Subject: Folding camera drone for our beginners' range

Hello,

We sell drones to hobby flyers who take one along on walks and holidays. We need a foldable camera quadcopter for them and plan on 60,000 a year.

Folded, with everything fitted, it has to go into our case, whose pocket is 220 x 160 x 150 mm. Take-off mass should be 290 g. It should run on 7.4 V nominal, draw 39 W in hover and hover for 16 minutes on a charge. At full throttle it must lift at least 1.8 times its weight, so that beginners can get out of trouble. Folding and unfolding are done by hand, without tools, and the arms must stay where they are put. A sideways push of 8 N on any motor must not damage the opened aircraft.

The camera needs a 140 degree wide view and a closer one. It must turn from 10 degrees above level to straight down, 15 degrees to each side, and level itself through 20 degrees of bank. Rotor shake must not show in the picture. Video goes to a microSD card that the owner can change, and to a phone by Wi-Fi. It flies with our 2.4 GHz hand controller.

It should hold its position hands-off, both outdoors and in a room, and measure the distance to obstacles over at least 100 degrees ahead. Any laser must be class 1. We want lamps at the front and rear for flying at dusk.

The battery must change by hand, with no more than 10 N on its release, and charge from a USB-C lead. People will fly in dry weather, up to 40 °C.

Please send us a design that we can take into production.

Regards,
Product management

The designer's answer:

**What the numbers ask of the rotors**

Sixteen minutes at 39 W takes 10.4 Wh. Two 1,600 mAh lithium polymer cells in series hold 7.4 V x 1.6 Ah = 11.8 Wh, so about a tenth stays in reserve. They weigh 64 g.

I choose rotors 152 mm across, with an estimated hover at 7,900 rpm and 7.5 mN m. That is 0.0075 x 827 rad/s = 6.2 W a shaft, or 25 W for four. At an assumed drive efficiency of 75% the motors take 33 W, and the electronics add 5 V x 1.15 A, about 6 W: 39 W in all. Full throttle is 11,400 rpm, and thrust goes with speed squared: (11,400/7,900)² = 2.1 times the weight.

Each rotor then needs 16 mN m. The 1504 outrunner gives 12 continuously and 18 at peak, so full throttle is for short bursts. The flight controller must end them after a time set by the heat test and then hold the motors to 12 (still 12/7.5 = 1.6 times the weight), as a beginner could otherwise burn one out and bring the aircraft down. Four motors at 3.8 A and 1.8 A for the converters make 17 A, behind a 20 A fuse.

**Arms that pass each other**

The front motors stand 250 mm apart, and front and rear motors 240 mm. The discs then clear the nose by about 18 mm in plan. With rotors this size, rigid arms would span some 400 mm, so the arms must fold.

The hinges are 99 mm apart along the body, but the arms are 115 and 117.5 mm long. At one height they would collide, or have to lie side by side and widen the package. So the rear hinges sit low, with the eye's underside at 39.5 mm, and the front ones high, at 68 mm. The rear arms fold forward under the shoulders, where the hull is cut away. The front arms then fold back above them. The owner has to keep to that order.

One-piece propellers lose here. Laid lengthwise on the folded arms they would reach from about 150 mm ahead of the body's middle to 135 mm behind it, 285 mm against the 220 allowed. Each rotor therefore has two blades on pivots, which lie back along the arm and are flung out by the spin. A 1.1 g blade with its centre 37 mm out pulls with 0.0011 x 0.037 x 1,194² ≈ 58 N. A cap ties the tops of the pivot posts, so that they are held at both ends.

**Hinge, detent and stop**

Each arm turns on a greased 6.4 mm post of the hull. The eye is 14.5 mm long with 0.1 mm of play, which allows about 0.1/14.5 x 115 = 0.8 mm at the motor. A wave washer takes up the end play.

A friction hinge would loosen with wear. I use a stainless leaf, 0.4 x 7 mm on a 24 mm span, whose nose drops into a notch at each end of travel. At 25 N/mm it presses with about 11 N in the notch and 30 N between notches. Its stress is then 30 x 24/4 ÷ (7 x 0.4²/6) ≈ 960 MPa. Full-hard 301 yields at about 965 MPa, so the drawing must name a harder spring temper. Letting go takes about 30 N x tan 25° x 8 mm = 0.11 N m, against 0.016 N m of motor reaction. The motors lean 10 degrees outward along their arms, so the sideways part of their thrust passes through the hinge and does not turn it.

The 8 N push is harder. On a rear arm it becomes 8 x 117.5/15 = 63 N at the far end of a stop face, 15 mm from the hinge. Ribs tie that face to the deck post, the hinge and the stern.

The arms are glass-filled nylon, PA6-GF30, for stiffness and for the steel nose that rubs on them. Each is a channel with 1 mm walls, open below for the wires, and a welded cover closes it. The closed box is more than fifty times as stiff in torsion as the open channel.

**A camera that looks down and does not shake**

A fixed camera with electronic steadying cannot look straight down. Three 2 g servos tilt, roll and pan a two-lens module. Direct-drive gimbal motors would be smoother, but they need current to hold an angle; a servo's gears hold it by friction.

A 15 g head with its centre 10 mm off the axis would ask 1.5 mN m, and a servo gives 12. Pan and roll run on flanged trunnions, so their servos' outputs give only the torque. Tilt has a plain pin opposite its servo, whose output carries the other half of the head's weight.

The unit hangs on four silicone balls of 0.7 N/mm. With about 32 g on them it resonates at √(2,800/0.032)/2π = 47 Hz. The rotors turn at 132 Hz in hover, and about a seventh of their shake should pass.

**One ranger that sweeps**

Several fixed rangers would leave gaps between their beams and add mass. One class 1 laser ranger in a turret sweeps 60 degrees each way. Its 24-tooth wheel and 17-tooth pinion turn the servo through 120 x 24/17 = 169 of its 180 degrees. With the servo beside the axis, the lead runs down through the hollow spigot, and no slip ring is needed.

**Shells for 60,000 a year**

At an assumed 40 seconds a shot, one cavity makes a year's need of a piece that is used once in about 670 hours, so all plastic parts are injection moulded. Printing is far too slow, and milling wastes time and material on thin shells. The hull and top shell are ABS, 1.0 to 1.2 mm thick, with 0.6 degrees of draft on most walls. Slides form the slots in the hull and the ports and louvres on the top shell's flanks. Windows and lamp lenses are polycarbonate, the detents are stamped, and the boards are FR4.

Motors, servos, cells, camera, ranger, radio modules, dampers and screws are bought.

**Wires, battery and sensors**

Three motor wires and two lamp wires run inside each arm, rise round the hinge post within the eye and end in a slack loop at the main board. They are soldered, with a bead of silicone over the joints. The gimbal, turret and belly modules have plugs. Each front leg also holds an antenna.

The pack slides in from the tail on to blade contacts. A sprung tongue on its lid holds it and lets go at about 6 N. The USB-C socket is in the pack's nose, so the pack charges outside the aircraft. The card goes in through a slit under the camera. A satellite receiver sits under the roof; a flow camera and a height sensor look down through the belly.

**Building and repairing it**

The deck, detents and arms go on to the hull from above, then the main board, to which the arm wires are soldered. The gimbal is built on the bench and slides into forks in the hull. Next come the fascia and the belly. The top shell closes the body with six screws from below, and its pins lock the dampers. Propellers and battery come last.

Four screws open the belly. Two release a foot and give access to the motor's three screws. Changing an arm means opening the top shell and unsoldering; a front arm's antenna must also be unplugged in the belly.

**Check against the brief**

- Volume, 60,000: met by one set of moulds, as pieces used four times take 4 x 670 = 2,700 of a year's 8,760 hours.
- Folded size: met, 201 x 144 x 130 mm with the blades laid back, in a pocket of 220 x 160 x 150 mm.
- Mass, 290 g: missed. I estimate 333 g, to be weighed. The shells are already thin: may it weigh that, or which function may go to save 43 g?
- 7.4 V: met. 39 W: missed, as the sum already reaches it and leaves out the servos' draw and the converters' losses; may it draw a little more? 16 minutes: to be tested; the pack would be flat by then at 11.8 Wh x 60/16 = 44 W.
- Lift, 1.8 times: 2.1 worked out for short bursts, to be tested, but only 1.6 after them, which is missed. A motor that gives 1.8 x 7.5 = 13.5 mN m continuously must replace the 1504, unless bursts are enough for you: are they?
- Folding by hand: met, as the detent lets go at 0.11/0.115 = about 1 N on the motor. Detent hold: to be tested.
- 8 N push: to be tested. I expect the hull to yield at about 10 N, a thin margin. Stopped some 20 degrees earlier for the camera's sake, a rear arm would bear only about 10 mm from its hinge, and the hull would yield at 10 x 10/15 = 7 N, so the stops must be made stronger. A folded front arm forced past its stop yields at about 28 N.
- Camera: 15 degrees up, 90 down, 20 to each side and 25 of roll, where you ask for 10, 90, 15 and 20, met; closer view, met by the second lens. The wide view spans 140 degrees but is missed at its edges, where the front propellers cross the picture from about 50 degrees off the axis. All four arms must stop earlier as they open, which draws the front discs back out of the view straight ahead and keeps the balance; the angles and the gap between the discs have to be worked out. With the camera turned 15 degrees aside, one disc would still show at the edge: may it? Shake: to be tested.
- Card, Wi-Fi, controller and lamps: provided. Radio range: to be tested, as the antennas' ends lie loose in the legs and must be fixed there.
- Position hold: to be tested.
- Obstacles, at least 100 degrees: 120 with a class 1 laser, met.
- Battery: about 6 N of the 10 N allowed, and USB-C, met.
- Dry weather at 40 °C: vents are provided and nothing is sealed. Motor and board heat are to be tested, and the motor drivers' transistor ratings checked against data sheets before ordering.

The blades also rock a little on their pivots at rest. That is the price of letting them swing freely.

The model below does not have the new arm angles with their stronger stops yet. They hold up its release, and so does your answer on mass, power, lift and the view aside, because the moulds depend on it. The heat test must also have set the length of the full-throttle bursts before any aircraft is sold.

design.py (build123d, millimetres) builds the pieces and their assembly, and ends with product, the parts list, where each made piece names the folder of its shop programs. Its other words: bodies: what moves as one, the first standing still; joins: how the copies of a body hold; joints: a tree, each at 0 in the pose drawn; after: joints that move first; holds_by: the pair that keeps a setting, or hand, or load; stops: copies that meet at the end of a range; couples: gears, screws, belts and cables; cables: drawn only; order: each copy with the way it comes from, and how far; show: about six seconds of the product at work; comes_out: pulls right out; bends: pressed aside as the other moves; in_place: wound, tied or threaded where it sits; limbs: a latch, tab or flap that bends as part of its piece; yearly: how many are made in a year; spec: the ratings, loads, sizes and flows of such a product; drives: what moves each axis; tools: tool points with their payload; balances: it walks, flies, swims or balances. Part 1 of 3:

FILE: design.py
"""Foldable camera quadcopter: nose toward -y, its own left side toward +x."""
import math
from collections import namedtuple
from functools import cache

from build123d import *


# ---- Mouldings and screws. Outlines are corners (u, v) or (u, v, radius); a body's plan is given for its left half.
WALL = 1.2
SHELL_T, ARM_WALL = 1.0, 1.0  # hull and flanks of the top shell; the arms, of filled nylon
THIN = 1.0  # ribs, and walls of small and hidden pieces
SKIN = 0.9  # the battery's case and lid
DRAFT, TAPER = 0.6, 1  # degrees, on walls and on round posts
PLAY = 0.1  # on each side of a running fit
Screw = namedtuple("Screw", "d pilot clear boss well head")
SMALL = Screw(1.4, 1.1, 1.6, 3.2, 3.1, 1.2)  # thread-forming screws and their bosses
LARGE = Screw(1.7, 1.35, 1.9, 3.8, 3.6, 1.5)

# ---- Hull
BELLY, RIM, REAR_SEAM, CHEEK, CHIN, SEAM = 25, 27.2, 49, 64.5, 71, 82  # heights
BOW, STERN, KEEL_X, FLANK_X = -70, 74, 22.5, 25.6
NOSE = [(0, -116.5, 120), (21.5, -114.8, 5), (35.5, -102, 5), (39, -84, 40), (40.3, -68, 40), (40, -41, 6), (29, -24, 25)]
QUARTER = [(FLANK_X, 58, 20), (22.8, STERN, 2)]
SHOULDERS = [*NOSE, (FLANK_X, -10, 25), (FLANK_X, 9)]
KEEL = [(KEEL_X, BOW, 1.5), (KEEL_X, STERN, 2)]
TAIL = [(20, 0), (FLANK_X, 5, 1.5), *QUARTER]
BLOCKS = [(20, 27.5), (41, 36, 2), (41, 59, 2), (20, 72.3)]  # housings of the rear hinges
BILGE = [(21.9, RIM), (45, 32.8), (45, 90)]  # the underside rises toward the blocks
BLOCK_TOP = [(45, 40), (45, 58), (20, 63.5)]
UNDERCUT = [(-130, 36), (6, 36), (2.5, CHEEK, 14), (-74.5, CHEEK), (-84, CHIN), (-130, CHIN)]  # side view of the room under the shoulders and the nose
SKIRT_EDGE = [(5, SEAM), (8.5, REAR_SEAM)]  # where the seam drops to the rear blocks
CAMERA_BAY = [(12, -111.5, 4), (20.8, -101, 4), (20.8, -65)]
BOW_SILL = [(14.3, 38.2), (14.3, 41.5), (20.8, 41.5), (20.8, 90)]
CARD_SLOT_W, CARD_SLOT_H, CARD_SLOT_Z = 32, 1.3, 32.7
CARD_WAY = [(CARD_SLOT_W / 2, BOW - 1), (CARD_SLOT_W / 2, BOW + 1), (7.5, BOW + 1.3), (5.7, BOW + 2.1), (5.7, BOW + 3)]  # the slit is blind, but for a funnel to the microSD socket
SIDE_SLOT_Y, SIDE_SLOT_W = -45.5, 14  # in the left flank only
NOSE_SCREW = (30.4, -96)
POST_D, DOWEL_H, POST_SEAT = 6.4, 1.5, 3  # hinge posts; the top shell's dowels enter them; the screw's head lies so far under their top
LONG_POST, BELLY_POST = (16.5, -57), (16.5, 62)  # the belly cover's screws
DECK_POSTS = [(16.5, -19), (26.5, 62)]
BATTERY_RIBS, BATTERY_RIB_X, BATTERY_RIB_T, BATTERY_RAMP = (-4, 22), 16, 1.3, (5.5, 2)  # a ramp, so long and so high, lifts the battery onto each rib
RELIEF_X, RELIEF_Y, RELIEF_TOP, RELIEF_DRAFT = (13, 19.5), (-3, 8), 42, 3  # the battery's ribs are cut away under their ramps
STOP_FACE, STOP_TOP, STOP_RIB_T = (9, 15), 46, 1.1  # the face on which an open rear arm stops: its ends from the hinge, its height, and the ribs that back it

# ---- Top shell. Rows: y, height of the crown, ridge (x, z), middle of the slope (x, z), its foot (x, z).
ROOF = [
    (-120, 95, (19.5, 94.8), (31, 88.8), (44, 79)),
    (-105, 96.5, (19.5, 96), (31, 90.5), (44, 80.5)),
    (-85, 97.8, (19.5, 97.2), (31, 91.7), (44, 82)),
    (-60, 99, (19.5, 98.4), (31, 92.4), (44, 83)),
    (-30, 99.8, (19.5, 99.2), (31, 92.8), (44, 83)),
    (5, 100.2, (19.5, 99.7), (31, 93.3), (44, 84)),
    (40, 101.2, (19.5, 100.7), (31, 95), (44, 86)),
    (80, 103.4, (19.5, 102.9), (31, 98), (44, 89)),
]
HOOD_Z = 101.5
HOOD_FOOT_Z, HOOD_RAKE, HOOD_FOOT = 98.7, 1.7, [(16.8, -96.5, 2), (19, -78, 20), (19, 40, 3)]
HOOD_TOP = [(15, -81, 1.5), (17, -70, 15), (17, 37, 2)]
GUTTER_W, GUTTER_DEPTH = 0.7, 0.3  # the groove round the hood
HOOD_HOLES, HOOD_HOLE_D, HOOD_HOLE_PITCH, HOOD_HOLE_Y = 12, 1.2, 2.3, -92.5
SCOOP = [(-119, 89.5, 14.5, 25), (-107, 96.8, 15, 24)]  # y, floor, half width at the floor and 9 above it
GILL = [(23.6, -104), (27, -100), (36, -86.7), (35.2, -70), (34.4, -70), (35.1, -86.4), (26.6, -98.4), (24, -85)]  # sunk into each shoulder
PANEL = [(-5, 83, 5), (57, 83, 5), (57, 96.5, 5), (-5, 94.5, 5)]  # raised panel on each flank
PANEL_X, SIDE_PORT_D, SIDE_PORT_X, SIDE_PORTS = 25.4, 10.5, 27.3, [(2.5, 88.8), (50.5, 90)]
VENTS, VENT_Z = (25, 32, 39), (86, 94)
BUTTON_Y, BUTTON_W, BUTTON_L, BUTTON_TOP, BUTTON_SEAT = 63, 26, 7, 103.6, 99.5
BEZEL_Z = 103.1  # raised rim round the button
KEEPER_X, KEEPER_Z, KEEPER_HEAD = 15.9, 97.3, 5.4  # the heads of two screws keep the button in the shell, and stand clear of it until the switch has clicked
BUTTON_FLANGE = BUTTON_SEAT - 0.4  # the button lies on its switch, clear of its seat, so that the shell can never hold the switch down

# ---- Nose fascia, seen from the front
FASCIA = [(32, 74.3, 1), (33, 84.6, 1), (22.4, 91.6, 1.5), (14.8, 84, 2)]
FASCIA_FLANGE = [(32.5, 73), (33.4, 84.6), (22.4, 91), (14, 86)]
FASCIA_STOP = [(0.55, -113.68), (0.55, -111.8)]  # a rib in each shell, behind the flange
PORT_POCKET = [(17, 75.5, 1), (30.8, 75.8, 1), (31.5, 84, 1), (22.4, 90, 1.5), (15.8, 83.4, 1)]
PORT_X, PORT_Z, PORT_D, PORT_BORE, PORT_Y = 22.8, 81.5, 11.4, 9.2, -114.6
PORT_RING_T, PORT_LENS_D = 1.2, 7.2
GRILLE_W, GRILLE_H, GRILLE_Z = 29, 2, 79.8
NOSE_BOARD_Y, NOSE_BOARD_W, NOSE_BOARD_H, NOSE_BOARD_SCREW_X = -104, 51, 9, 9

# ---- Belly cover. Grooves: half width and y at the front, the same at the rear.
BELLY_GROOVES = [((15.5, -51), (9, 5)), ((17.3, -24), (11.5, 24))]
GROOVE_W, GROOVE_DEPTH = 3.6, 1.2
FLOW_Y, FLOW_RECESS, FLOW_WINDOW = -24, (15, 28), (9, 15)
HEIGHT_Y, HEIGHT_RECESS, HEIGHT_WINDOW = 44, (25, 15), (18, 7)
THUMB_Y, THUMB_RECESS = 62, (21, 13)
MODULE_Z, MODULE_T = 31, 0.8  # underside and thickness of the modules in the belly
VIDEO_Y, VIDEO_SIZE, VIDEO_SCREW = -52.5, (26, 30), (10.5, 12)
FLOW_SIZE, FLOW_SCREW = (24, 13), (10, 0)
HEIGHT_SIZE, HEIGHT_SCREW = (32, 9), (14, 0)

# ---- Arms. Rows: distance from the hinge, underside, top, half width on the side that leads as the arm opens.
Arm = namedtuple("Arm", "hinge angle fold length pod_z pod_depth rows cover_stops")
FRONT = Arm((31, -54), -35, 113, 115, 54.7, 11, [(0, 68, 80.5, 7.4), (20, 68, 80.5, 7.4), (35, 64.3, 76.1, 4.5), (103, 47.6, 56.6, 4.5), (108, 46.6, 55.6, 4.5)], (42, 90))
REAR_NECK = [(12.4, 39.5, 47.2, 4.5), (13.7, 39.2, 47, 4.5), (14.7, 38.4, 46.8, 4.5), (15.4, 37, 46.6, 4.5), (16.6, 32.3, 46.3, 4.5)]  # the underside rounds off over the block's edge
REAR = Arm((33, 45), 40, -127, 117.5, 20, 11, [(0, 39.5, 47.3, 4.5), *REAR_NECK, (22, 31.2, 44.8, 4.5), (36, 28.3, 43.6, 4.5), (111, 13, 24.6, 4.5)], (42, 92))
ARM_HALF, ARM_EDGE, ARM_HEEL = 4.5, 1.5, 0.6
EYE_R, EYE_HUB_R, EYE_ROOM_R = 7.5, 4.35, 6.3
EYE_H, EYE_PLAY, EYE_LEAD_R = 14.5, 0.1, 6.8  # the hub's length and its play on the post, whose taper it shares; the lead-in for the detent
COVER_T, SEAT_RIB_H = 0.9, 6.4
TRACK_R = 8.2  # the eye is thicker where the detent rides on it
ROOT_WEB, ROOT_RIB = (13.4, 14.6), 24  # a web backs the front arm's stop, a rib the shallow root of the rear arm
# The greased detent presses with 11 N in a notch and 30 N (950 MPa) on the track; it draws the arm home over the last 13 degrees and holds 0.1 N m or more
NOTCH_DEPTH, NOTCH_SLOPE, NOTCH_PAST, PRELOAD = 0.8, 25, 1, 0.4  # each notch lies a degree past its stop
LEAF_T, LEAF_SPAN, LEAF_L, LEAF_H = 0.4, 24, 27, 7
NOSE_R, NOSE_SLOPE, NOSE_FLANK = 2, 40, 0.8  # outer radius of the leaf's three bends, and the flats between them
NOSE_H = (2 * NOSE_R - LEAF_T) * (1 - math.cos(math.radians(NOSE_SLOPE))) + NOSE_FLANK * math.sin(math.radians(NOSE_SLOPE))
LEAF_X = NOTCH_DEPTH + PRELOAD - TRACK_R - NOSE_H - LEAF_T  # the leaf's back, from the hinge
SHIM_D, SHIM_T = 12, 1.0
WAVE_D, WAVE_T, WAVE_H, WAVE_FITTED = (6.6, 9), 0.15, 0.8, 0.6  # a wave washer under the shim takes up the end play with 12 N
LEAN = 10  # the motors lean outward along their arms
POD_R, POD_BORE_R, SEAT_T = 12, 10.8, 2  # in a pod, z = 0 is the seam and +x points outward
RING_H, CROWN_H, CROWN_W, CROWN_R = 8.5, 3, 3.6, (10.1, 11.4)
FOOT_SCREW, FOOT_SEAT, FOOT_BOSS_H, FOOT_WELL_D = (0, 8.1), 1.4, 2, 3.6
LEG_TOP, LEG_TIP = (-9.8, -6.8, 11.3, 5.6), (-55.2, -15, -6, 3.5)  # z, inner x, outer x, half width
LUG_X, LUG_W, LUG_Z = -10.4, 4.4, -13.8  # lug under the cup, on the leg's inner side
LEG_LENS_Z, LEG_LENS_W, PAD_T = (-13.5, -42), 4.2, 1.5
STUB_TOP, STUB_TIP = (-9.8, -0.2, 10.8, 5.4), (-19.1, 0.4, 8.2, 4.4)
FLARE = [(-10.6, 1.6), (-11.9, 0.5), (-14, 0)]  # legs and stubs blend into their cups: z, and how much wider they are there
STUB_LENS_X, STUB_LENS = -5.6, (6.4, 3.6)
LAMP_BOARD, LAMP_BOARD_T = (9, 6), 0.8

# ---- Motors and propellers
MOTOR_D, MOTOR_H, MOTOR_BASE_D, MOTOR_BASE_T = 19, 11.4, 15.6, 2.5
STATOR_D, STATOR_H, MOTOR_SHAFT_D = 15, 4, 2
MOTOR_PCD, PROP_SCREW_Y = 9, 3.4  # three M1.6 holes in the base, two M2 in the bell
HUB_T, HUB_GAP, PIVOT_X, PIVOT_D, ROOT_R = 1.5, 3, 7.5, 3.2, 3.4
# Blade rows: distance from the pivot, chord, its offset toward the leading edge, pitch angle, thickness.
# A rotor hovers at 7900 rpm and 0.0075 N m; on 7.4 V it takes 0.016 N m and 3.8 A at 11400 rpm, and the four lift twice the weight.
BLADE = [(1.5, 5.4, 0, 0, 2.3), (6, 6.2, 0, 7, 2.1), (14, 12, -1.5, 16, 1.5), (24, 15.5, -2.4, 16.5, 1.3), (38, 14.5, -2.1, 12.5, 1.15), (52, 11.5, -1.8, 9.5, 1.05), (63, 8.5, -1.8, 8, 0.95), (68.5, 5, -2.6, 7, 0.9)]
AEROFOIL = [(0.08, 0.45), (0.25, 0.7), (0.5, 0.93), (0.7, 1), (0.87, 0.9), (0.965, 0.55)]  # fraction of the chord from the trailing edge, and of the thickness
BLADE_WALL, TRAILING_EDGE = 0.85, 0.5  # the least that fills behind the nose, and the land to which it tapers

# ---- Servos: output along +z, top of the case at z = 0
SERVO_X, SERVO_W, SERVO_H = (-4, 11), 8, 13
COLLAR_D, COLLAR_H, SPLINE_D, SPLINE_TOP = 7, 2, 3, 4.2
HORN_HUB_D, HORN, HORN_T = 5, (8, 5), 1.4
STRAP_X, STRAP_EAR, STRAP_BOSS = 3, 10, 2.2
NEST = (2.7, 6.6)  # from the servo's case to both faces of the block that grips its horn
CRUSH = 0.02  # by this a shell's screws draw its ribs into each side of a servo or a horn
TRUNNION_R, TRUNNION_Z, JOURNAL_R, END_PLAY = (4.6, 6.4), (2.8, 4), 7.6, 0.05  # bearing of pan and roll: radii of neck and flange, the flange's faces, the boss round them

# ---- Gimbal
PAN_Y, TILT_Y, TILT_Z = -86, -100, 50
FACE_Y = -19  # in the camera and the yoke, the origin lies on the tilt axis
FACE = [(10.8, -11.6, 1), (14.5, -7.6, 1), (14.5, 11.3, 2.5)]
GIRTH = [(11.5, -13.6, 1), (15.4, -9.5, 1), (15.4, 13.6, 2.5)]
CROWN_Y, CROWN = 6.5, [(12, -12, 1), (15.3, -8.6, 1), (15.3, 12, 2.5)]
NAPE_Y, NAPE = 12.4, [(13.6, -6.6, 1.2), (15.2, -5, 1.2), (15.2, 6.2, 1.6)]
WINDOWS = [[(-13, 5.2), (-13, -7), (-9.6, -10.2), (1, 5.2)], [(3.6, 5.2), (-7, -10.2), (10.2, -10.2), (13, -7), (13, 5.2)]]
LENSES = [(-8, -1.2, 7.5), (5.6, -3, 12)]  # x, z, diameter
LENS_FRONT, LENS_DEPTH = FACE_Y + 0.5, 1.3  # the lenses stand so far forward that the window's edge stays outside the 140 degree field
SENSOR_Y, SENSOR_SCREW = -6.5, (10.5, 8.2)  # camera board
DRUM_R, DRUM_X, CAP_D = 10.2, (16.5, 24), 16
YOKE_Y, YOKE_H = (14.6, 21.4), 8
YOKE_SCREWS = [(20, -6.6), (8, 18)]
PIN_D, PIN_BORE = 9, 7  # passes a 4-pole JST SH plug, 5.7 over its corners, beside the other lead
ROLL_R, COLUMN_X, COLUMN_SCREWS = 10.8, 5.3, [(16.6, -7), (12.5, 21.5)]  # housing of the roll servo
CARRIER_Z = 79
# The gimbal hangs on four hollow balls of 0.7 N/mm: it resonates at 47 Hz, and the rotors hover at 130 Hz
DAMPERS, DAMPER_D, DAMPER_H, DAMPER_WALL = [(11.5, -96), (15.8, -77.5)], 8, 5.5, 0.5
DAMPER_NECK, DAMPER_BORE, DAMPER_LIP_D, DAMPER_LIP, DAMPER_EYE = 4.4, 2.6, 6, 1, 3.8

# ---- Turret
TURRET_Y, TURRET_NECK_R, TURRET_SHOULDER, TURRET_NECK_Z = -38, 12, 108, 112.4
TURRET_FOOT = [(15.6, -16, 15), (15, 21.5, 3)]
TURRET_Z, HEAD_W, HEAD_H, HEAD_Y = 121.5, 23, 17, (-11.5, 12.5)
EARS = [(12.9, (-8.5, 9.5), 8), (15, (-6, 8), 6.4)]  # two steps on each side of the head: x, both ends, height
EYES = [(3, 10), (-6.2, 3.6)]  # x, diameter
SPIGOT_D, SPIGOT_BORE = 9.6, 6.4  # passes the laser's 4-pole JST SH plug, 5.7 over its corners
MODULE, WHEEL_TEETH, PINION_TEETH, GEAR_W = 0.5, 24, 17, 3
GEAR_CENTRES = MODULE * (WHEEL_TEETH + PINION_TEETH) / 2
TURRET_SCREW_R, TURRET_DOWEL, DOWEL_D, TURRET_HEAD_SCREW = 9.6, (7.5, 16.8), 2, (5.3, 6.8)

# ---- Battery, deck and boards
BATTERY_Z, BATTERY_H, BATTERY_X, BATTERY_Y = 47, 21, 18.6, (-14, 82)
SKID_X, SKID_W, SKID_H = 10, 1.2, 1.2  # two skids run in notches of the tail, so that the battery enters one way up only
GRIP_RIBS, GRIP_H = (75.5, 77.5, 79.5), 0.7
CELL, CELL_Y = (34, 62, 8), 43
LATCH_W, LATCH_T, LATCH_ROOT, LATCH_BARB = 12, 2, 52, 71.9  # the latch stands over the closed lid; 6 N free it, at 0.7% of strain
LATCH_GAP, LATCH_CATCH, LATCH_SWING, GUARD_X = 2.5, 1, 4.5, 8.2
LATCH_TOP = BATTERY_Z + BATTERY_H + LATCH_GAP + LATCH_T
PACK_BOARD_Z, PACK_BOARD, PACK_BOARD_Y, PACK_SCREW = 51.8, (33, 17), -4.2, (13.5, -9.5)
SOCKET, SOCKET_Z, BLADES, BLADE_PITCH = (13, 7, 5), 62, 4, 2.5  # blade connector
USB_MOUTH = (12.6, 6.7)  # lets in the grip of a USB-C plug, 12.35 x 6.5
DECK_TOP, DECK_END = BATTERY_Z + BATTERY_H + 1.4, 71.8
BOARD_Z, BOARD_T, BOARD_X, BOARD_Y = 77, 0.8, 19, (-60.5, 69)
BOARD_SCREWS = [LONG_POST, (15.5, -5), (15.5, 57)]
GPS_Y, GPS_Z, GPS_W, GPS_SCREW = 14, 94, 26, 10.8
SOCKETS = {"tilt servo": (-7.6, -47.5), "roll servo": (0, -47.5), "pan servo": (7.6, -47.5), "video": (-8.6, -41.5), "flow": (0, -41.5), "height": (8.6, -41.5),
           "laser": (-5, -35.5), "nose lamps": (5, -35.5), "turret servo": (0, -9), "satellite": (0, 21)}  # upright JST SH sockets on the main board
PHASE_WIRE, LAMP_WIRE, BEAD_W, BEAD_H = 0.9, 0.6, 2.6, 2.4  # a bead of silicone lies over the joints of an arm's wires
RECEIVER, RECEIVER_Y = (8, 10), 53.5
CAMERA_SOCKET, ANTENNA_SOCKET = (-9.8, -57), (10.8, -48)  # on the video module
SOCKET_H, BOARD_NOTCH = 4.3, (15, 17)
DRIVER_Y, ARM_PAD_X, ARM_PADS = {"front": -24, "rear": 37}, 17.4, (-5, 0, 5, 9.5, 11.5)  # three motor and two lamp wires to an arm
POWER_PADS, CELL_PADS, PACK_PAD_Y = (1.9, -29.5), (-13.6, -9.6, 9.6, 13.6), 2.2
LAMP_PADS, NOSE_PADS, THERMISTOR_PADS = (1, 1), (18, 16.2), [(6.4, -4.8), (7.8, -4.8)]
SWITCH_W, SWITCH_BODY, SWITCH_H, SWITCH_TRAVEL = 6, 3.5, 4.3, 0.25

PLANES = {"z": (Plane.XY, 1), "x": (Plane.YZ, 1), "y": (Plane.XZ, -1)}
SUB, CUT_TO = Mode.SUBTRACT, Mode.INTERSECT


# ---------------------------------------------------------------- sketches and drafted features
def tan(degrees):
    return math.tan(math.radians(degrees))


def polar(r, degrees):
    return r * math.cos(math.radians(degrees)), r * math.sin(math.radians(degrees))


def both(half):
    """The corners of a half outline and of its mirror image."""
    return [*half, *[(-p[0], *p[1:]) for p in reversed(half) if p[0]]]


def pairs(*spots):
    return [(side * x, y) for x, y in spots for side in (1, -1)]


def rect(u0, u1, v0, v1, r=0):
    return [(u0, v0, r), (u1, v0, r), (u1, v1, r), (u0, v1, r)]


def centred(size, u=0, v=0, r=0):
    return rect(u - size[0] / 2, u + size[0] / 2, v - size[1] / 2, v + size[1] / 2, r)


def strip(start, end, width):
    """The corners of a band from one point to another."""
    a, b = Vector(start), Vector(end)
    half = (b - a).normalized().rotate(Axis.Z, 90) * (width / 2)
    return [(p.X, p.Y) for p in (a - half, b - half, b + half, a + half)]


def flipped(corners, side):
    return [(side * p[0], *p[1:]) for p in corners]


def level(at, axis="z"):
    plane, way = PLANES[axis]
    return plane.offset(way * at)


def outline(corners, at=0, axis="z", inset=0, least=0.2):
    """A face through the corners, square to the axis, with every side moved in by inset."""
    points = [Vector(*p[:2]) for p in corners]
    sense = math.copysign(1, sum(a.cross(b).Z for a, b in zip(points, points[1:] + points[:1])))
    ends = []
    for k, corner in enumerate(corners):
        come, go = (points[k] - points[k - 1]).normalized(), (points[(k + 1) % len(points)] - points[k]).normalized()
        middle = (come + go).normalized()
        inward, turn = Vector(-middle.Y, middle.X) * sense, come.cross(go).Z * sense
        cosine = middle.dot(come)
        tip = points[k] + inward * (inset / cosine)
        r = max(corner[2] - math.copysign(1, turn) * inset, least) if len(corner) > 2 and corner[2] else 0
        reach = r * math.sqrt(1 - cosine ** 2) / cosine
        ends.append((tip - come * reach, tip + inward * math.copysign(r / cosine - r, turn), tip + go * reach))
    edges = []
    for before, (start, middle, end) in zip(ends[-1:] + ends[:-1], ends):
        edges.append(Edge.make_line(before[2], start))
        if (end - start).length > 1e-6:
            edges.append(Edge.make_three_point_arc(start, middle, end))
    return level(at, axis) * Face(Wire(edges))


def pad(corners, start, end, axis="z", inset=0, draft=DRAFT, true_at=None, mode=Mode.ADD):
    """Extrudes an outline from start to end, narrowing by the draft; it has its drawn size at true_at."""
    way = math.copysign(1, end - start)
    inset += 0 if true_at is None else (start - true_at) * way * tan(draft)
    plane = level(start, axis)
    along = plane.z_dir * PLANES[axis][1] * way
    solid = Solid.extrude(outline(corners, start, axis, inset, 0.2 + abs((end - start) * tan(draft))), along * abs(end - start))
    if draft:
        sides = [face for face in solid.faces() if abs(face.normal_at().dot(along)) < 0.5]
        solid = solid.draft(sides, Plane(plane.origin, z_dir=along), draft)
    add(solid, mode=mode)


def peg(spots, d, start, end, axis="z", draft=TAPER, mode=Mode.ADD):
    """Round posts from start to end, d across at the start."""
    length, plane = abs(end - start), level(start, axis)
    along = plane.z_dir * PLANES[axis][1] * math.copysign(1, end - start)
    feet = [Plane(plane.from_local_coords(spot), z_dir=along) for spot in spots]
    add([Solid.make_cone(d / 2, d / 2 - length * tan(draft), length, foot) if draft else Solid.make_cylinder(d / 2, length, foot) for foot in feet], mode=mode)


def hole(spots, d, start, end, axis="z", draft=0):
    peg(spots, d, start, end, axis, draft, SUB)


def finned(spots, d, across, start, end):
    """Bosses with four ribs, whose ends make a seat that is wider than the boss."""
    for x, y in spots:
        a, t = across / 2, THIN / 2 + 0.1
        cross = [(a, -t), (a, t), (t, t), (t, a), (-t, a), (-t, t), (-a, t), (-a, -t), (-t, -t), (-t, -a), (t, -a), (t, -t)]
        pad([(x + u, y + v) for u, v in cross], start, end, true_at=(start + end) / 2)
    peg(spots, d + 2 * abs(end - start) * tan(TAPER), start, end)


def turned(profile, plane=Plane.XZ, mode=Mode.ADD):
    """Revolves an outline (radius, height) about the second axis of the plane."""
    face = plane * outline(profile)
    revolve(face, Axis(plane.origin, plane.y_dir), mode=mode)


def at_hinge(arm, r, across=0, turn=0):
    """The point r along the left arm and across it, with the arm turned from its open position."""
    (x, y), (u, v), (p, q) = arm.hinge, polar(r, arm.angle + turn), polar(across, arm.angle + turn + 90)
    return x + u + p, y + v + q


def on_rows(arm, r, column):
    a, b = next((a, b) for a, b in zip(arm.rows, arm.rows[1:]) if r <= b[0] or b is arm.rows[-1])
    return a[column] + (b[column] - a[column]) * (r - a[0]) / (b[0] - a[0])


def pod_place(arm):
    return Location((arm.length, 0, arm.pod_z), (0, LEAN, 0))


# ---------------------------------------------------------------- body
FRONT_FLOOR, REAR_FLOOR = CHEEK + SHELL_T, REAR.rows[0][1] - 1.5  # lower cheeks of the hinges
FRONT_STOP = -FRONT.rows[0][3] - 0.05
FRONT_SLOT = [at_hinge(FRONT, 26, FRONT_STOP), at_hinge(FRONT, 13, FRONT_STOP), (22.6, at_hinge(FRONT, 13, FRONT_STOP)[1]), (22.6, -38), (28, -6), (48, -6)]
REAR_STOP = ARM_HALF + 0.05
REAR_SLOT = [at_hinge(REAR, 25, REAR_STOP), at_hinge(REAR, 8, REAR_STOP), at_hinge(REAR, 8, -REAR_STOP, REAR.fold), at_hinge(REAR, 22, -REAR_STOP, REAR.fold), (52, 24)]
TAIL_MOUTH = BATTERY_X + 0.4
DAMPER_SEAT = CARRIER_Z + WALL + DAMPER_H
DAMPER_TOP = DAMPER_SEAT + WALL + DAMPER_LIP
BAY_X = CAMERA_BAY[-1][0]
SHELL_SCREWS = [(NOSE_SCREW, CHIN, SEAM), (FRONT.hinge, CHEEK, FRONT.rows[0][1] + EYE_H), (REAR.hinge, RIM + 2, REAR.rows[0][1] + EYE_H)]  # place, mouth of the well, top of the post


@cache
def hull_body(inset=0):
    """The outside of the hull; with inset, the room that lies so far inside it."""
    top = SEAM + 2
    with BuildPart() as shoulders:
        pad(both(SHOULDERS), top, 40, inset=inset, true_at=SEAM)
        pad(UNDERCUT, -50, 50, "x", inset=-inset, draft=0, mode=SUB)
        for side in (1, -1):
            pad(flipped(FRONT_SLOT, side), top + 1, FRONT_FLOOR - 2 * inset, inset=-inset, draft=-DRAFT if inset else DRAFT, true_at=FRONT.rows[0][1], mode=SUB)
    with BuildPart() as tail:
        pad(both(TAIL), top, RIM, inset=inset, true_at=SEAM)
        pad(both(BLOCKS), top, RIM, inset=inset, true_at=REAR_SEAM)
        pad(both(BILGE), -10, 90, "y", inset=inset, draft=0, mode=CUT_TO)
    with BuildPart() as body:
        pad(both(KEEL), top, RIM - inset, inset=inset, true_at=SEAM)
        add(shoulders.part)
        add(tail.part)
    return body.part


@cache
def above_seam():
    """All that lies on the top shell's side of the seam."""
    with BuildPart() as above:
        pad([(-160, SEAM), *SKIRT_EDGE, (120, REAR_SEAM), (120, 150), (-160, 150)], -90, 90, "x", draft=0)
    return above.part


@cache
def fascia_opening():
    with BuildPart() as opening:
        pad(both(FASCIA), -130, -100, "y", inset=-PLAY, draft=0)
    return opening.part


@cache
def hull_openings():
    """The notches in the hull's walls, all open to the top."""
    with BuildPart() as openings:
        pad(both(BOW_SILL), BOW - 1.5, BOW + 4, "y", draft=0)
        pad(rect(-TAIL_MOUTH, TAIL_MOUTH, STERN - 4, STERN + 4), REAR_SEAM + 1, BATTERY_Z, draft=0)
        for side in (1, -1):
            pad(flipped(REAR_SLOT, side), REAR_SEAM + 1, REAR_FLOOR, true_at=REAR.rows[0][1])
            pad(centred((SKID_W + 1, 8), side * SKID_X, STERN), BATTERY_Z, BATTERY_Z - SKID_H - 0.3, draft=0)
        add(fascia_opening())
    return openings.part


def leaf_z(arm):
    return arm.rows[0][1] + 0.4


def washer_z(arm):
    return arm.rows[0][1] - SHIM_T - WAVE_FITTED


def damper_forks():
    """A wall on each side of the camera bay, with two forks that are open to the front: the gimbal slides into them as one unit"""
    top, half = DAMPER_SEAT + WALL, DAMPER_NECK / 2
    for side in (1, -1):
        loft([outline(flipped(rect(BAY_X - lean, BAY_X + THIN - lean, DAMPERS[0][1] - DAMPER_EYE + lean, BOW + SHELL_T - lean), side), z) for z, lean in ((CHEEK, 0), (top, (top - CHEEK) * tan(DRAFT)))])
        for x, y in DAMPERS:
            pad(flipped(rect(x - DAMPER_EYE, BAY_X + 0.5, y - DAMPER_EYE + 0.8, y + DAMPER_EYE, 0.4), side), DAMPER_SEAT, top, draft=0)
            pad(flipped([(x + u, y + v) for u, v in both([(half + 0.3, -DAMPER_EYE), (half - 0.5, -1.4)])], side), DAMPER_SEAT, top, draft=0, mode=SUB)
    hole(pairs(*DAMPERS), DAMPER_NECK, DAMPER_SEAT, top)
    pad(UNDERCUT, -50, 50, "x", draft=0, mode=SUB)


@cache
def rib_reliefs():
    """The room under each of the battery's ramps, open to the belly"""
    with BuildPart() as reliefs:
        for side in (1, -1):
            for y in BATTERY_RIBS:
                pad(flipped(rect(*RELIEF_X, y + RELIEF_Y[0], y + RELIEF_Y[1]), side), RIM - 1, RELIEF_TOP, draft=RELIEF_DRAFT, true_at=RIM)
    return reliefs.part


def rear_stops():
    """The faces on which the open rear arms bear, and the ribs that tie them to the deck's posts, the hinges and the stern"""
    face = [at_hinge(REAR, r, across) for r, across, _ in rect(*STOP_FACE, REAR_STOP, REAR_STOP + WALL)]
    to_post = strip(DECK_POSTS[1], (BLOCKS[2][0], DECK_POSTS[1][1]), STOP_RIB_T)
    to_hinge = strip(REAR.hinge, Vector(REAR.hinge) + (LEAF_X + THIN, LEAF_SPAN / 2 + THIN), STOP_RIB_T)
    to_stern = rect(BATTERY_RIB_X, BATTERY_RIB_X + BATTERY_RIB_T, BELLY_POST[1], STERN)
    with BuildPart() as stops:
        for side in (1, -1):
            for corners, top in ((face, STOP_TOP), (to_post, STOP_TOP), (to_hinge, washer_z(REAR) - 0.5)):
                pad(flipped(corners, side), RIM, top, true_at=REAR.rows[0][1])
            pad(flipped(to_stern, side), RIM, BATTERY_Z - BATTERY_RAMP[1])
        add(hull_body(WALL / 2), mode=CUT_TO)
    return stops.part


def make_hull():
    with BuildPart() as hull:
        add(hull_body())
        add(hull_body(SHELL_T), mode=SUB)
        add(above_seam(), mode=SUB)
        add(hull_openings(), mode=SUB)
        pad(both(CAMERA_BAY), CHIN + 4, CHEEK - 1, draft=0, mode=SUB)
        pad(rect(-CARD_SLOT_W / 2 - THIN, CARD_SLOT_W / 2 + THIN, BOW + 1, BOW + 2.25), RIM, CARD_SLOT_Z + 1.7, true_at=CARD_SLOT_Z)
        pad(both(CARD_WAY), CARD_SLOT_Z - CARD_SLOT_H / 2, CARD_SLOT_Z + CARD_SLOT_H / 2, draft=0, mode=SUB)
        pad(centred((SIDE_SLOT_W, CARD_SLOT_H), SIDE_SLOT_Y, CARD_SLOT_Z), KEEL_X + 1, KEEL_X - 3, "x", draft=0, mode=SUB)
    with BuildPart() as forks:
        damper_forks()
    with BuildPart() as posts:
        for arm in (FRONT, REAR):  # hinge posts on pedestals
            peg(pairs(arm.hinge), WAVE_D[1], CHEEK if arm is FRONT else RIM, washer_z(arm))
            peg(pairs(arm.hinge), POST_D, washer_z(arm), arm.rows[0][1] + EYE_H, draft=DRAFT)
        peg(pairs(NOSE_SCREW), POST_D, CHIN, SEAM, draft=DRAFT)
        peg(pairs(LONG_POST), 4.4, RIM, BOARD_Z, draft=DRAFT)  # posts for the main board, the deck and the belly cover
        peg(pairs(*DECK_POSTS, BELLY_POST), 4.1, RIM, BATTERY_Z, draft=DRAFT)
        for side in (1, -1):
            for (x, y), end, top in ((LONG_POST, KEEL_X, CHEEK - 8), (DECK_POSTS[0], KEEL_X, BATTERY_Z - 1), (BELLY_POST, DECK_POSTS[1][0], BATTERY_Z - 1)):
                pad(flipped(rect(x, end, y - 0.65, y + 0.65), side), RIM, top, true_at=RIM + 8)
            for y in BATTERY_RIBS:  # the battery slides on these
                pad(flipped(rect(BATTERY_RIB_X, KEEL_X if y < 0 else FLANK_X, y - 0.65, y + 0.65), side), RIM, BATTERY_Z)
            for y, flat in (*[(y, 0.5) for y in BATTERY_RIBS], (BELLY_POST[1], 2)):
                end = y + flat + BATTERY_RAMP[0]
                pad(flipped(rect(BATTERY_RIB_X, BATTERY_RIB_X + BATTERY_RIB_T, y, end), side), RIM, BATTERY_Z)
                pad([(y + flat, BATTERY_Z), (end, BATTERY_Z - BATTERY_RAMP[1]), (end, BATTERY_Z)], side * (BATTERY_RIB_X - 1), side * (BATTERY_RIB_X + 2), "x", draft=0, mode=SUB)
            for arm in (FRONT, REAR):  # two slotted pillars carry each detent
                x, y = arm.hinge[0] + LEAF_X, arm.hinge[1]
                for way in (1, -1):
                    pad(flipped(rect(x - WALL, x + 2 * THIN, y + way * LEAF_SPAN / 2, y + way * (LEAF_L / 2 + PLAY + THIN)), side), RIM, leaf_z(arm) + LEAF_H, true_at=leaf_z(arm) + LEAF_H / 2)
            x = REAR.hinge[0] + LEAF_X
            pad(flipped(rect(x, x + THIN + 0.1, REAR.hinge[1] + LEAF_L / 2 + 0.5, DECK_POSTS[1][1]), side), RIM, BATTERY_Z - 1.5, true_at=REAR_FLOOR)
            x, y = at_hinge(FRONT, 16, ARM_HALF + 0.1, FRONT.fold)  # the folded front arm stops on this rib
            pad(flipped(rect(KEEL_X - 0.5, x, y - WALL, y), side), FRONT_FLOOR - 0.5, FRONT.rows[0][1] + 10, true_at=FRONT.rows[0][1])
        add(rib_reliefs(), mode=SUB)
        add(hull_envelope(), mode=CUT_TO)
    with BuildPart() as whole:
        add(hull.part)
        add(posts.part)
        add(rear_stops())
        add(forks.part)
        pad(both(FASCIA_STOP), CHIN + 0.5, CHIN + 4.2, true_at=CHIN + 3)
        for spot, mouth, top in SHELL_SCREWS:
            hole(pairs(spot), LARGE.well + 0.3, mouth - 2, top - POST_SEAT, draft=0.5)
            hole(pairs(spot), LARGE.boss + 2 * PLAY, top, top - DOWEL_H - PLAY, draft=TAPER)
            hole(pairs(spot), LARGE.clear, mouth, top + 1)
        hole(pairs(LONG_POST, BELLY_POST), SMALL.pilot, RIM, RIM + 5)
        hole(pairs(LONG_POST), LARGE.pilot, BOARD_Z, BOARD_Z - 5)
        hole(pairs(*DECK_POSTS), LARGE.pilot, BATTERY_Z, BATTERY_Z - 5)
        add(leaf_windows(), mode=SUB)
    return whole.part


@cache
def hull_envelope():
    """Keeps ribs and posts from breaking through the hull's underside and flanks."""
    with BuildPart() as envelope:
        pad(both([(KEEL_X - WALL / 2, BOW + WALL / 2), (KEEL_X - WALL / 2, 6), (FLANK_X - WALL / 2, 9), (FLANK_X - WALL / 2, 29.8), (38, 35), (38, 70)]), SEAM, RIM)
        pad(both([(21.4, RIM), (45, 33.4), (45, 90)]), -70, 90, "y", draft=0, mode=CUT_TO)
        pad([(-110, CHIN + 0.6), (-83.8, CHIN + 0.6), (-74.4, CHEEK + 0.6), (-30, CHEEK + 0.6), (-30, 90), (-110, 90)], -40, 40, "x", draft=0)
    return envelope.part


@cache
def leaf_windows():
    """Each detent leaf stands with its ends in two slots, and has room to bend between them."""
    with BuildPart() as windows:
        for arm in (FRONT, REAR):
            for x, y in pairs((arm.hinge[0] + LEAF_X + THIN / 2, arm.hinge[1])):
                for size in ((4.4, LEAF_SPAN), (THIN, LEAF_L + 2 * PLAY)):
                    pad(centred(size, x, y), arm.rows[0][2] + 3, leaf_z(arm), true_at=leaf_z(arm))
    return windows.part


def roof_section(row, inset):
    y, crown, *slope = row
    (rx, rz), (mx, mz), (fx, fz) = [(x - inset * tilt, z - inset * drop) for (x, z), tilt, drop in zip(slope, (0.2, 0.5, 0.6), (1, 0.87, 0.8))]
    with BuildSketch(level(y, "y")) as section:
        with BuildLine():
            ThreePointArc((-rx, rz), (0, crown - inset), (rx, rz))
            for side in (1, -1):
                ThreePointArc((side * rx, rz), (side * mx, mz), (side * fx, fz))
            Polyline((fx, fz), (fx, 40), (-fx, 40), (-fx, fz))
        make_face()
    return section.sketch


TOP_LEAN = 2 * (SEAM - REAR_SEAM) * tan(DRAFT)  # by this the top shell is narrower at the upper seam than the hull's flank would be
TOP_PLAN = [*NOSE, (FLANK_X - TOP_LEAN, -9, 25), (FLANK_X - TOP_LEAN, *QUARTER[0][1:]), (QUARTER[1][0] - TOP_LEAN, STERN - TOP_LEAN, 1.6)]
TOP_FLANK = TOP_PLAN[-2][0]


@cache
def top_body(inset=0):
    """The outside of the top shell, carried on below the seam; with inset, the room that lies so far inside it."""
    low, flank = REAR_SEAM - 3 - inset, min(inset, SHELL_T)
    with BuildPart() as blocks:
        pad(both(BLOCKS), low, 66, inset=flank, draft=3, true_at=REAR_SEAM)
        pad(both(BLOCK_TOP), 20, 80, "y", inset=flank, draft=0, mode=CUT_TO)
    with BuildPart() as roof:
        loft([roof_section(row, inset) for row in ROOF])
    with BuildPart() as grooves:
        for corners in (flipped(GILL, 1), flipped(GILL, -1)):
            pad(corners, 85, 104, draft=0)
        pad(both(HOOD_FOOT), 85, 104, inset=-GUTTER_W, draft=0)
        add(Pos(0, 0, -GUTTER_DEPTH) * roof.part, mode=SUB)
    with BuildPart() as body:
        add(roof.part)
        if not inset:
            add(grooves.part, mode=SUB)
        pad(both(TOP_PLAN), low, 110, inset=flank, true_at=SEAM, mode=CUT_TO)
        loft([Location((0, 0, HOOD_FOOT_Z - inset), (HOOD_RAKE, 0, 0)) * outline(both(HOOD_FOOT), inset=inset), outline(both(HOOD_TOP), HOOD_Z - inset, inset=inset * 0.8)], ruled=True)
        loft([outline(both([(a + inset / 2, z - 1.2 * inset), (b + inset / 2, z - 1.2 * inset + 9)]), y, "y") for y, z, a, b in SCOOP + [(-104, 99, 15, 24)]], ruled=True, mode=SUB)
        add(blocks.part)
    return body.part


@cache
def top_notches():
    """The openings for the fascia and the battery, both open to the seam."""
    with BuildPart() as notches:
        add(fascia_opening())
        pad(rect(-TAIL_MOUTH, TAIL_MOUTH, STERN - 4, STERN + 4), REAR_SEAM - 1, BATTERY_Z + BATTERY_H + 0.3, true_at=BATTERY_Z + BATTERY_H)
        pad(rect(-GUARD_X - 0.4, GUARD_X + 0.4, STERN - 4, STERN + 4), REAR_SEAM, LATCH_TOP + 0.3, true_at=LATCH_TOP)
    return notches.part


TURRET_SERVO_Y = TURRET_Y + GEAR_CENTRES
TURRET_SCREWS = [polar(TURRET_SCREW_R, a) for a in (-90, 15, 165)]
STRAP_SCREWS = pairs((STRAP_EAR, TURRET_SERVO_Y + STRAP_X))
LOUVRES = [[(y - 1.2, VENT_Z[0], 0.6), (y + 1.2, VENT_Z[0], 0.6), (y + 2.2, VENT_Z[1], 0.6), (y - 0.2, VENT_Z[1], 0.6)] for y in VENTS]
GPS_SCREWS = pairs((GPS_SCREW, GPS_Y - GPS_SCREW), (GPS_SCREW, GPS_Y + GPS_SCREW))


def make_top_shell():
    with BuildPart() as bosses:
        for spot, _, top in SHELL_SCREWS:
            finned(pairs(spot), LARGE.boss, POST_D if spot is NOSE_SCREW else 2 * EYE_HUB_R - 0.1, top + 15, top)
            peg(pairs(spot), LARGE.boss, top, top - DOWEL_H)
        peg(pairs(*DAMPERS), DAMPER_BORE + 0.9, HOOD_Z, DAMPER_TOP + 0.3)  # their tips lock the dampers' necks in the forks
        peg(pairs(*DAMPERS), DAMPER_BORE, DAMPER_TOP + 0.3, DAMPER_SEAT - 0.5, draft=6)
        peg(pairs((KEEPER_X, BUTTON_Y)), SMALL.boss + 0.2, BUTTON_TOP, KEEPER_Z)
        peg(GPS_SCREWS, SMALL.boss + 0.2, HOOD_Z, GPS_Z + MODULE_T)
        pad(centred((BUTTON_W + 2.4, BUTTON_L + 2.4), 0, BUTTON_Y, 4.5), BUTTON_TOP, BUTTON_SEAT)
        pad(both(FASCIA_STOP), 95, SEAM + 1.5, true_at=SEAM + 3)
        for arm, start in ((FRONT, 99), (REAR, 64)):  # these tabs hold the detents down
            for x, y in pairs((arm.hinge[0] + LEAF_X + 0.5, arm.hinge[1] - LEAF_SPAN / 2 + 1.5)):
                pad(centred((1.5, 2.6), x, y), start, leaf_z(arm) + LEAF_H + PLAY)
        add(top_body(WALL / 2), mode=CUT_TO)
    with BuildPart() as shell:
        add(top_body())
        add(top_body(WALL), mode=SUB)
        add(above_seam(), mode=CUT_TO)
        add(top_notches(), mode=SUB)
        add(bosses.part)
        for spot, _, top in SHELL_SCREWS:
            hole(pairs(spot), LARGE.pilot, top - DOWEL_H, top + 3.8)
        hole(pairs((KEEPER_X, BUTTON_Y)), SMALL.pilot, KEEPER_Z, KEEPER_Z + 3.5)
        hole(GPS_SCREWS, SMALL.pilot, GPS_Z, GPS_Z + MODULE_T + 4)
        hole([((k - (HOOD_HOLES - 1) / 2) * HOOD_HOLE_PITCH, HOOD_HOLE_Y) for k in range(HOOD_HOLES)], HOOD_HOLE_D, 94, HOOD_Z)
        for spots, d in ((TURRET_SCREWS, SMALL.clear), (pairs(TURRET_DOWEL), DOWEL_D + 0.05), ([(0, 0)], SPIGOT_BORE)):  # for the turret's screws, dowels and lead
            hole([(x, TURRET_Y + y) for x, y in spots], d, HOOD_Z - 2, HOOD_Z + 1)
        peg(STRAP_SCREWS, SMALL.boss, HOOD_Z - WALL / 2, HOOD_Z - WALL - STRAP_BOSS)  # for the turret's servo
        hole(STRAP_SCREWS, SMALL.pilot, HOOD_Z - WALL - STRAP_BOSS, HOOD_Z + 1)
        hole([(0, TURRET_SERVO_Y)], COLLAR_D + 0.1, HOOD_Z - 2, HOOD_Z + 1)
        pad(centred((BUTTON_W, BUTTON_L), 0, BUTTON_Y, 3.4), HOOD_Z + 0.2, BEZEL_Z, inset=-WALL, draft=20, true_at=BEZEL_Z)
        pad(centred((BUTTON_W, BUTTON_L), 0, BUTTON_Y, 3.4), BUTTON_SEAT - 0.5, BUTTON_TOP + 1, inset=-1.5 * PLAY, draft=0, mode=SUB)
        for side in (1, -1):
            pad(PANEL, side * (TOP_FLANK - 0.6), side * PANEL_X, "x", draft=0)
            peg(SIDE_PORTS, SIDE_PORT_D, side * TOP_FLANK, side * SIDE_PORT_X, "x", draft=8)
            hole(SIDE_PORTS, SIDE_PORT_D - 2.8, side * SIDE_PORT_X, side * (PANEL_X + 0.6), "x", draft=15)
            for louvre in LOUVRES:
                pad([(u + 2.4, v, r) for u, v, r in louvre], side * TOP_FLANK, side * (PANEL_X + 1), "x", inset=0.2, draft=10)
                pad(louvre, side * (PANEL_X + 2), side * (TOP_FLANK - 2), "x", inset=0.3, draft=0, mode=SUB)
    return shell.part


@cache
def nose_layer(front, back):
    """The slice of the nose that lies between two depths under its skin."""
    plan = both([*NOSE[:4], (NOSE[3][0], -70)])
    with BuildPart() as layer:
        pad(plan, CHIN, 95, inset=front, draft=0)
        pad(plan, CHIN, 95, inset=back, draft=0, mode=SUB)
    return layer.part


def make_fascia():
    with BuildPart() as flange:  # lies behind the edges of both shells
        pad(both(FASCIA_FLANGE), -125, -98, "y", draft=0)
        add(nose_layer(WALL + 0.2, WALL + 0.2 + THIN), mode=CUT_TO)
    with BuildPart() as fascia:
        pad(both(FASCIA), -125, -98, "y", draft=0)
        for side in (1, -1):
            pad(flipped(PORT_POCKET, side), -125, -98, "y", draft=0, mode=SUB)
        pad(centred((GRILLE_W, GRILLE_H), 0, GRILLE_Z, 0.9), -125, -98, "y", draft=0, mode=SUB)
        add(nose_layer(0.3, WALL + 0.2), mode=CUT_TO)
        add(flange.part)
    with BuildPart() as barrels:
        peg(pairs((PORT_X, PORT_Z)), PORT_D + 0.2, -104, PORT_Y, "y")
        add(nose_layer(WALL + 0.7, 20), mode=SUB)
    with BuildPart() as whole:
        add(fascia.part)
        add(barrels.part)
        peg(pairs((NOSE_BOARD_SCREW_X, PORT_Z)), SMALL.boss + 0.2, -114, NOSE_BOARD_Y, "y")
        hole(pairs((NOSE_BOARD_SCREW_X, PORT_Z)), SMALL.pilot, NOSE_BOARD_Y, NOSE_BOARD_Y - 4.5, "y")
        hole(pairs((PORT_X, PORT_Z)), PORT_BORE + 0.25, -102, PORT_Y - 0.1, "y", draft=DRAFT)
    return whole.part


def make_port_ring():
    bore, spigot = PORT_LENS_D / 2, PORT_BORE / 2 - 0.03
    with BuildPart() as ring:
        turned([(bore, -2.5), (spigot - 0.25, -2.5), (spigot, -2.2), (spigot, 0), (PORT_D / 2, 0), (PORT_D / 2, PORT_RING_T, 0.4), (bore + 0.9, PORT_RING_T), (bore, 0.2)])
    return ring.part


def make_port_lens():
    r = PORT_LENS_D / 2 - 0.05
    with BuildPart() as lens:
        turned([(0, -0.6), (r - 1.4, -0.6, 0.5), (r - 1.3, -2.4), (r - 0.3, -2.4), (r - 0.25, -1.5), (r, -1.3), (r, 0.1), (r / 2, 1, r * 1.7), (0, 1)])
    return lens.part


def make_power_button():
    stem_end = BOARD_Z + BOARD_T + SWITCH_H
    with BuildPart() as button:
        pad(centred((BUTTON_W + 2, BUTTON_L + 2), 0, 0, 4.4), BUTTON_FLANGE, BUTTON_FLANGE - THIN, draft=0)
        pad(centred((BUTTON_W, BUTTON_L), 0, 0, 3.4), BUTTON_FLANGE, BUTTON_TOP)
        fillet(button.faces().sort_by(Axis.Z)[-1].edges(), 0.7)
        pad(centred((BUTTON_W, BUTTON_L), 0, 0, 3.4), BUTTON_FLANGE - THIN, BUTTON_TOP - WALL, inset=1.1, mode=SUB)
        finned([(0, 0)], 1.8, 5.4, BUTTON_TOP - THIN, stem_end)
    return button.part


def groove(corners):
    """A band along both sides and the rear of a trapezium."""
    (a, front), (b, rear) = corners
    return both([(b - GROOVE_W / 2, rear - GROOVE_W / 2), (a - GROOVE_W / 2, front), (a + GROOVE_W / 2, front), (b + GROOVE_W / 2, rear + GROOVE_W / 2)])


def module_screws(y, spot):
    return [(spot[0], y + spot[1]), (-spot[0], y - spot[1])]


COVER_SCREWS = pairs(LONG_POST, BELLY_POST)
MODULE_SCREWS = [*module_screws(VIDEO_Y, VIDEO_SCREW), *module_screws(FLOW_Y, FLOW_SCREW), *module_screws(HEIGHT_Y, HEIGHT_SCREW)]

BELLY_RECESSES = [centred(FLOW_RECESS, 0, FLOW_Y, 6), centred(HEIGHT_RECESS, 0, HEIGHT_Y, 6), centred(THUMB_RECESS, 0, THUMB_Y, 4)]
BELLY_WINDOWS = [centred(FLOW_WINDOW, 0, FLOW_Y, 3), centred(HEIGHT_WINDOW, 0, HEIGHT_Y, 3.2)]
RECESS_Z = BELLY + GROOVE_DEPTH


def make_belly_cover():
    inside = (SEAM - RIM) * tan(DRAFT)
    with BuildPart() as cover:
        pad(both(KEEL), RIM, BELLY, inset=inside, draft=12)
        pad(both(KEEL), RIM, BELLY + THIN, inset=inside + 1.3, draft=12, mode=SUB)
        for corners in BELLY_GROOVES:
            pad(groove(corners), BELLY + 0.5, RECESS_Z + THIN, inset=-0.8, draft=25)
        for recess in BELLY_RECESSES:
            pad(recess, BELLY + 0.5, RECESS_Z + THIN, inset=-0.8, draft=25)
        peg(COVER_SCREWS, SMALL.well + 2, BELLY + 0.5, RIM)
        peg(MODULE_SCREWS, SMALL.boss + 0.5, RECESS_Z - 0.5, RIM + 0.5)  # stepped bosses for the modules
        peg(MODULE_SCREWS, SMALL.boss, RIM + 0.5, MODULE_Z)
        for corners in BELLY_GROOVES:
            pad(groove(corners), BELLY, RECESS_Z, draft=35, mode=SUB)
            (a, front), (b, rear) = corners
            for side in (1, -1):  # vents in the groove's floor
                pad(flipped(rect(1, b - 2.5, rear - 0.55, rear + 0.55), side), BELLY - 1, RIM + 1, draft=0, mode=SUB)
                for k in range(5):
                    ends = [(a + (b - a) * f, front + (rear - front) * f) for f in (0.04 + 0.19 * k, 0.19 + 0.19 * k)]
                    pad(flipped([(x + u, y) for (x, y), u in zip(ends + ends[::-1], (-0.55, -0.55, 0.55, 0.55))], side), BELLY - 1, RIM + 1, draft=0, mode=SUB)
        for recess in BELLY_RECESSES:
            pad(recess, BELLY, RECESS_Z, draft=40, mode=SUB)
        for window in BELLY_WINDOWS:
            pad(window, BELLY, RIM + 1, draft=0, mode=SUB)
        hole(COVER_SCREWS, SMALL.well, BELLY, BELLY + SMALL.head)
        hole(COVER_SCREWS, SMALL.clear, BELLY, RIM)
        hole(MODULE_SCREWS, SMALL.pilot, MODULE_Z, MODULE_Z - 3.8)
    return cover.part


def belly_window(size, r):
    with BuildPart() as window:
        pad(centred(size, r=r), 0, -THIN, inset=0.05, draft=0)
        pad(centred(size, r=r), 0, THIN, inset=-0.8, draft=0)  # glued on the inside of the cover
    return window.part


def make_flow_window():
    return belly_window(FLOW_WINDOW, BELLY_WINDOWS[0][0][2])


def make_height_window():
    return belly_window(HEIGHT_WINDOW, BELLY_WINDOWS[1][0][2])


# ---------------------------------------------------------------- arms
CHANNEL = ARM_HALF - ARM_WALL
MOTOR_SCREWS = [polar(MOTOR_PCD / 2, 120 * k) for k in range(3)]
WIRE_HOLE = rect(-9.3, -6, -2.2, 2.2, 0.8)


def beam_section(row, inset):
    """The arm's outside at a row; with inset, the channel in it, which is open below."""
    r, low, top, lead = row
    low, lean, edge = low - 2 * bool(inset), (top - low) * tan(1), ARM_EDGE - inset / 2
    lead = ARM_HALF if inset else lead
    half = lambda w: [(w - inset - ARM_HEEL, low), (w - inset, low + ARM_HEEL), (w - inset - lean, top - inset - edge), (w - inset - lean - edge, top - inset)]
    return outline([*half(ARM_HALF), *flipped(half(lead), -1)[::-1]], r, "x")


def seat_cone(grow):
    """The room for the motor above its seat."""
    with BuildPart() as cone:
        peg([(0, 0)], 2 * (MOTOR_D / 2 + 0.3 + grow), SEAT_T / 2 - grow, 14, draft=-LEAN - 2)
    return cone.part


@cache
def arm_channel(arm_name, inset=ARM_WALL):
    arm = ARMS[arm_name]
    rows = [(EYE_HUB_R - 1.2, *arm.rows[0][1:]), *arm.rows[1:-1], (arm.length, *[on_rows(arm, arm.length, k) for k in (1, 2, 3)])]
    with BuildPart() as channel:
        loft([beam_section(row, inset) for row in rows], ruled=True)
        hole([(0, 0)], 2 * (EYE_HUB_R + inset - ARM_WALL), arm.rows[0][1] - 3, arm.rows[0][2], draft=-DRAFT)
        add(pod_place(arm) * seat_cone(inset + 0.4 if inset == ARM_WALL else 0.9), mode=SUB)
    return channel.part


@cache
def eye_room(arm_name):
    """The ring-shaped room in the eye, through which the wires rise into the body."""
    _, low, top, _ = ARMS[arm_name].rows[0]
    with BuildPart() as room:
        peg([(0, 0)], 2 * EYE_ROOM_R, top + 0.5, low + 1.5)
        hole([(0, 0)], 2 * EYE_HUB_R, low, top + 1, draft=DRAFT)
        pad(rect(0, EYE_R, -2.6, 2.6), low, top + 1, true_at=top, mode=SUB)  # here the arm's back runs into the hub
    return room.part


ARMS = {"front": FRONT, "rear": REAR}


def foot_screws(arm):
    """Where the foot's two screws enter the arm, in the arm's coordinates."""
    return [(pod_place(arm) * Pos(FOOT_SCREW[0], side * FOOT_SCREW[1], WALL + FOOT_BOSS_H - arm.pod_depth)).position for side in (1, -1)]


def eye(r, low, top):
    """A drum whose lower edge is chamfered."""
    turned([(0, low), (EYE_LEAD_R, low), (r, low + ARM_HEEL), (r - (top - low) * tan(DRAFT), top), (0, top)])


def notch(angle):
    """The V in which the detent's nose rests."""
    apex = TRACK_R - NOTCH_DEPTH + NOSE_R - NOSE_R / math.cos(math.radians(NOTCH_SLOPE))
    corners = [Vector(apex + abs(v) * tan(NOTCH_SLOPE), v).rotate(Axis.Z, angle) for v in (0, -3, 3)]
    return [(p.X, p.Y) for p in corners]


@cache
def left_arm(arm_name):
    arm = ARMS[arm_name]
    _, low, top, lead = arm.rows[0]
    pod, r = pod_place(arm), POD_BORE_R - PLAY
    with BuildPart() as seat:  # motor seat, which centres the foot below it and the ring above it
        turned([(0, -SEAT_T / 2), (r - 0.22, -SEAT_T / 2), (r, 0), (r - 0.22, SEAT_T / 2), (0, SEAT_T / 2)])
    with BuildPart() as corbel:  # fills the beam's chamfers under the seat
        add(pod * Pos(0, 0, -2) * Cylinder(r - 0.3, 3, mode=Mode.PRIVATE))
        pad(rect(0, arm.rows[-1][0], -ARM_HALF, ARM_HALF), arm.pod_z + 5, arm.pod_z - 5, inset=0.08, draft=0, mode=CUT_TO)
    with BuildPart() as brace:  # leaves the wires their way
        if arm is FRONT:
            pad(rect(*ROOT_WEB, -ARM_HALF, ARM_HALF), top, low + 5.4, true_at=top - 3)
        else:
            pad(rect(0, ROOT_RIB, -0.6, 0.6), top, low + COVER_T, true_at=low + 4)
        add(arm_channel(arm_name, ARM_WALL / 2), mode=CUT_TO)
    notches = sorted(180 - arm.angle - turn for turn in (0, arm.fold))
    notches = notches[0] - NOTCH_PAST, notches[1] + NOTCH_PAST
    with BuildPart() as track:
        eye(TRACK_R, low, leaf_z(arm) + LEAF_H - 0.4)
        pad([(0, 0), *[polar(20, a) for a in (notches[0] - 18, sum(notches) / 2, notches[1] + 18)]], low, top, mode=CUT_TO)
    with BuildPart() as part:
        loft([beam_section(row, 0) for row in arm.rows], ruled=True)
        add(track.part)
        add(corbel.part)
        add(pod * seat_cone(0), mode=SUB)
        eye(EYE_R, low, top)
        peg([(0, 0)], 2 * EYE_HUB_R, low, low + EYE_H, draft=DRAFT)
        add(arm_channel(arm_name), mode=SUB)
        add(pod * seat.part)
        add(brace.part)
        for x in arm.cover_stops:
            peg([(x, 0)], 1.8, on_rows(arm, x, 2) - 0.6, on_rows(arm, x - 0.8, 1) + COVER_T)  # the cover is welded down to these
        for p in foot_screws(arm):  # each wall of the beam runs on under the seat to a boss of the foot
            start, end = Vector(arm.rows[-1][0] - 1.3, math.copysign(CHANNEL + ARM_WALL / 2, p.Y)), Vector(p.X, p.Y)
            half = (end - start).normalized().rotate(Axis.Z, 90) * 0.55
            with BuildPart(mode=Mode.PRIVATE) as rib:
                pad([(q.X, q.Y) for q in (start - half, end - half, end + half, start + half)], arm.pod_z + 3, arm.pod_z - SEAT_RIB_H, true_at=arm.pod_z)
                split(bisect_by=Plane(pod), keep=Keep.BOTTOM)
            add(rib.part)
            peg([(p.X, p.Y)], SMALL.boss, p.Z, arm.pod_z + 0.2, draft=-TAPER)
            hole([(p.X, p.Y)], SMALL.pilot, p.Z, p.Z + 4.3)
        hole([tuple((pod * Pos(x, y)).position)[:2] for x, y in MOTOR_SCREWS], 2.1, arm.pod_z - 3, arm.pod_z + 3)
        hole([(arm.length + x, y) for x, y in ((0, 0), polar(7.2, 52), polar(7.2, -52))], 4, arm.pod_z - 3, arm.pod_z + 3)  # for the shaft's end, and for air
        pad([(arm.length + u, v, k) for u, v, k in WIRE_HOLE], arm.pod_z + 3.6, arm.pod_z - 2, draft=0, mode=SUB)
        add(eye_room(arm_name), mode=SUB)
        hole([(0, 0)], POST_D + EYE_PLAY, washer_z(arm), low + EYE_H, draft=DRAFT)
        hole([(0, 0)], POST_D + 0.7, low, low + 0.4, draft=45)
        for angle in notches:
            pad(notch(angle), top + 1, low - 1, true_at=low + LEAF_H / 2, mode=SUB)
        for start, end in ((8, ROOT_WEB[0]), (ROOT_WEB[1], 22)) if arm is FRONT else ():
            pad(rect(start, end, WALL - lead, -ARM_HALF), low - 1, top - 3, mode=SUB)  # cores the wide root
    return part.part


def right_arm(arm_name):
    with BuildPart() as part:
        add(left_arm(arm_name))
        mirror(about=Plane.XZ, mode=Mode.REPLACE)
    return part.part
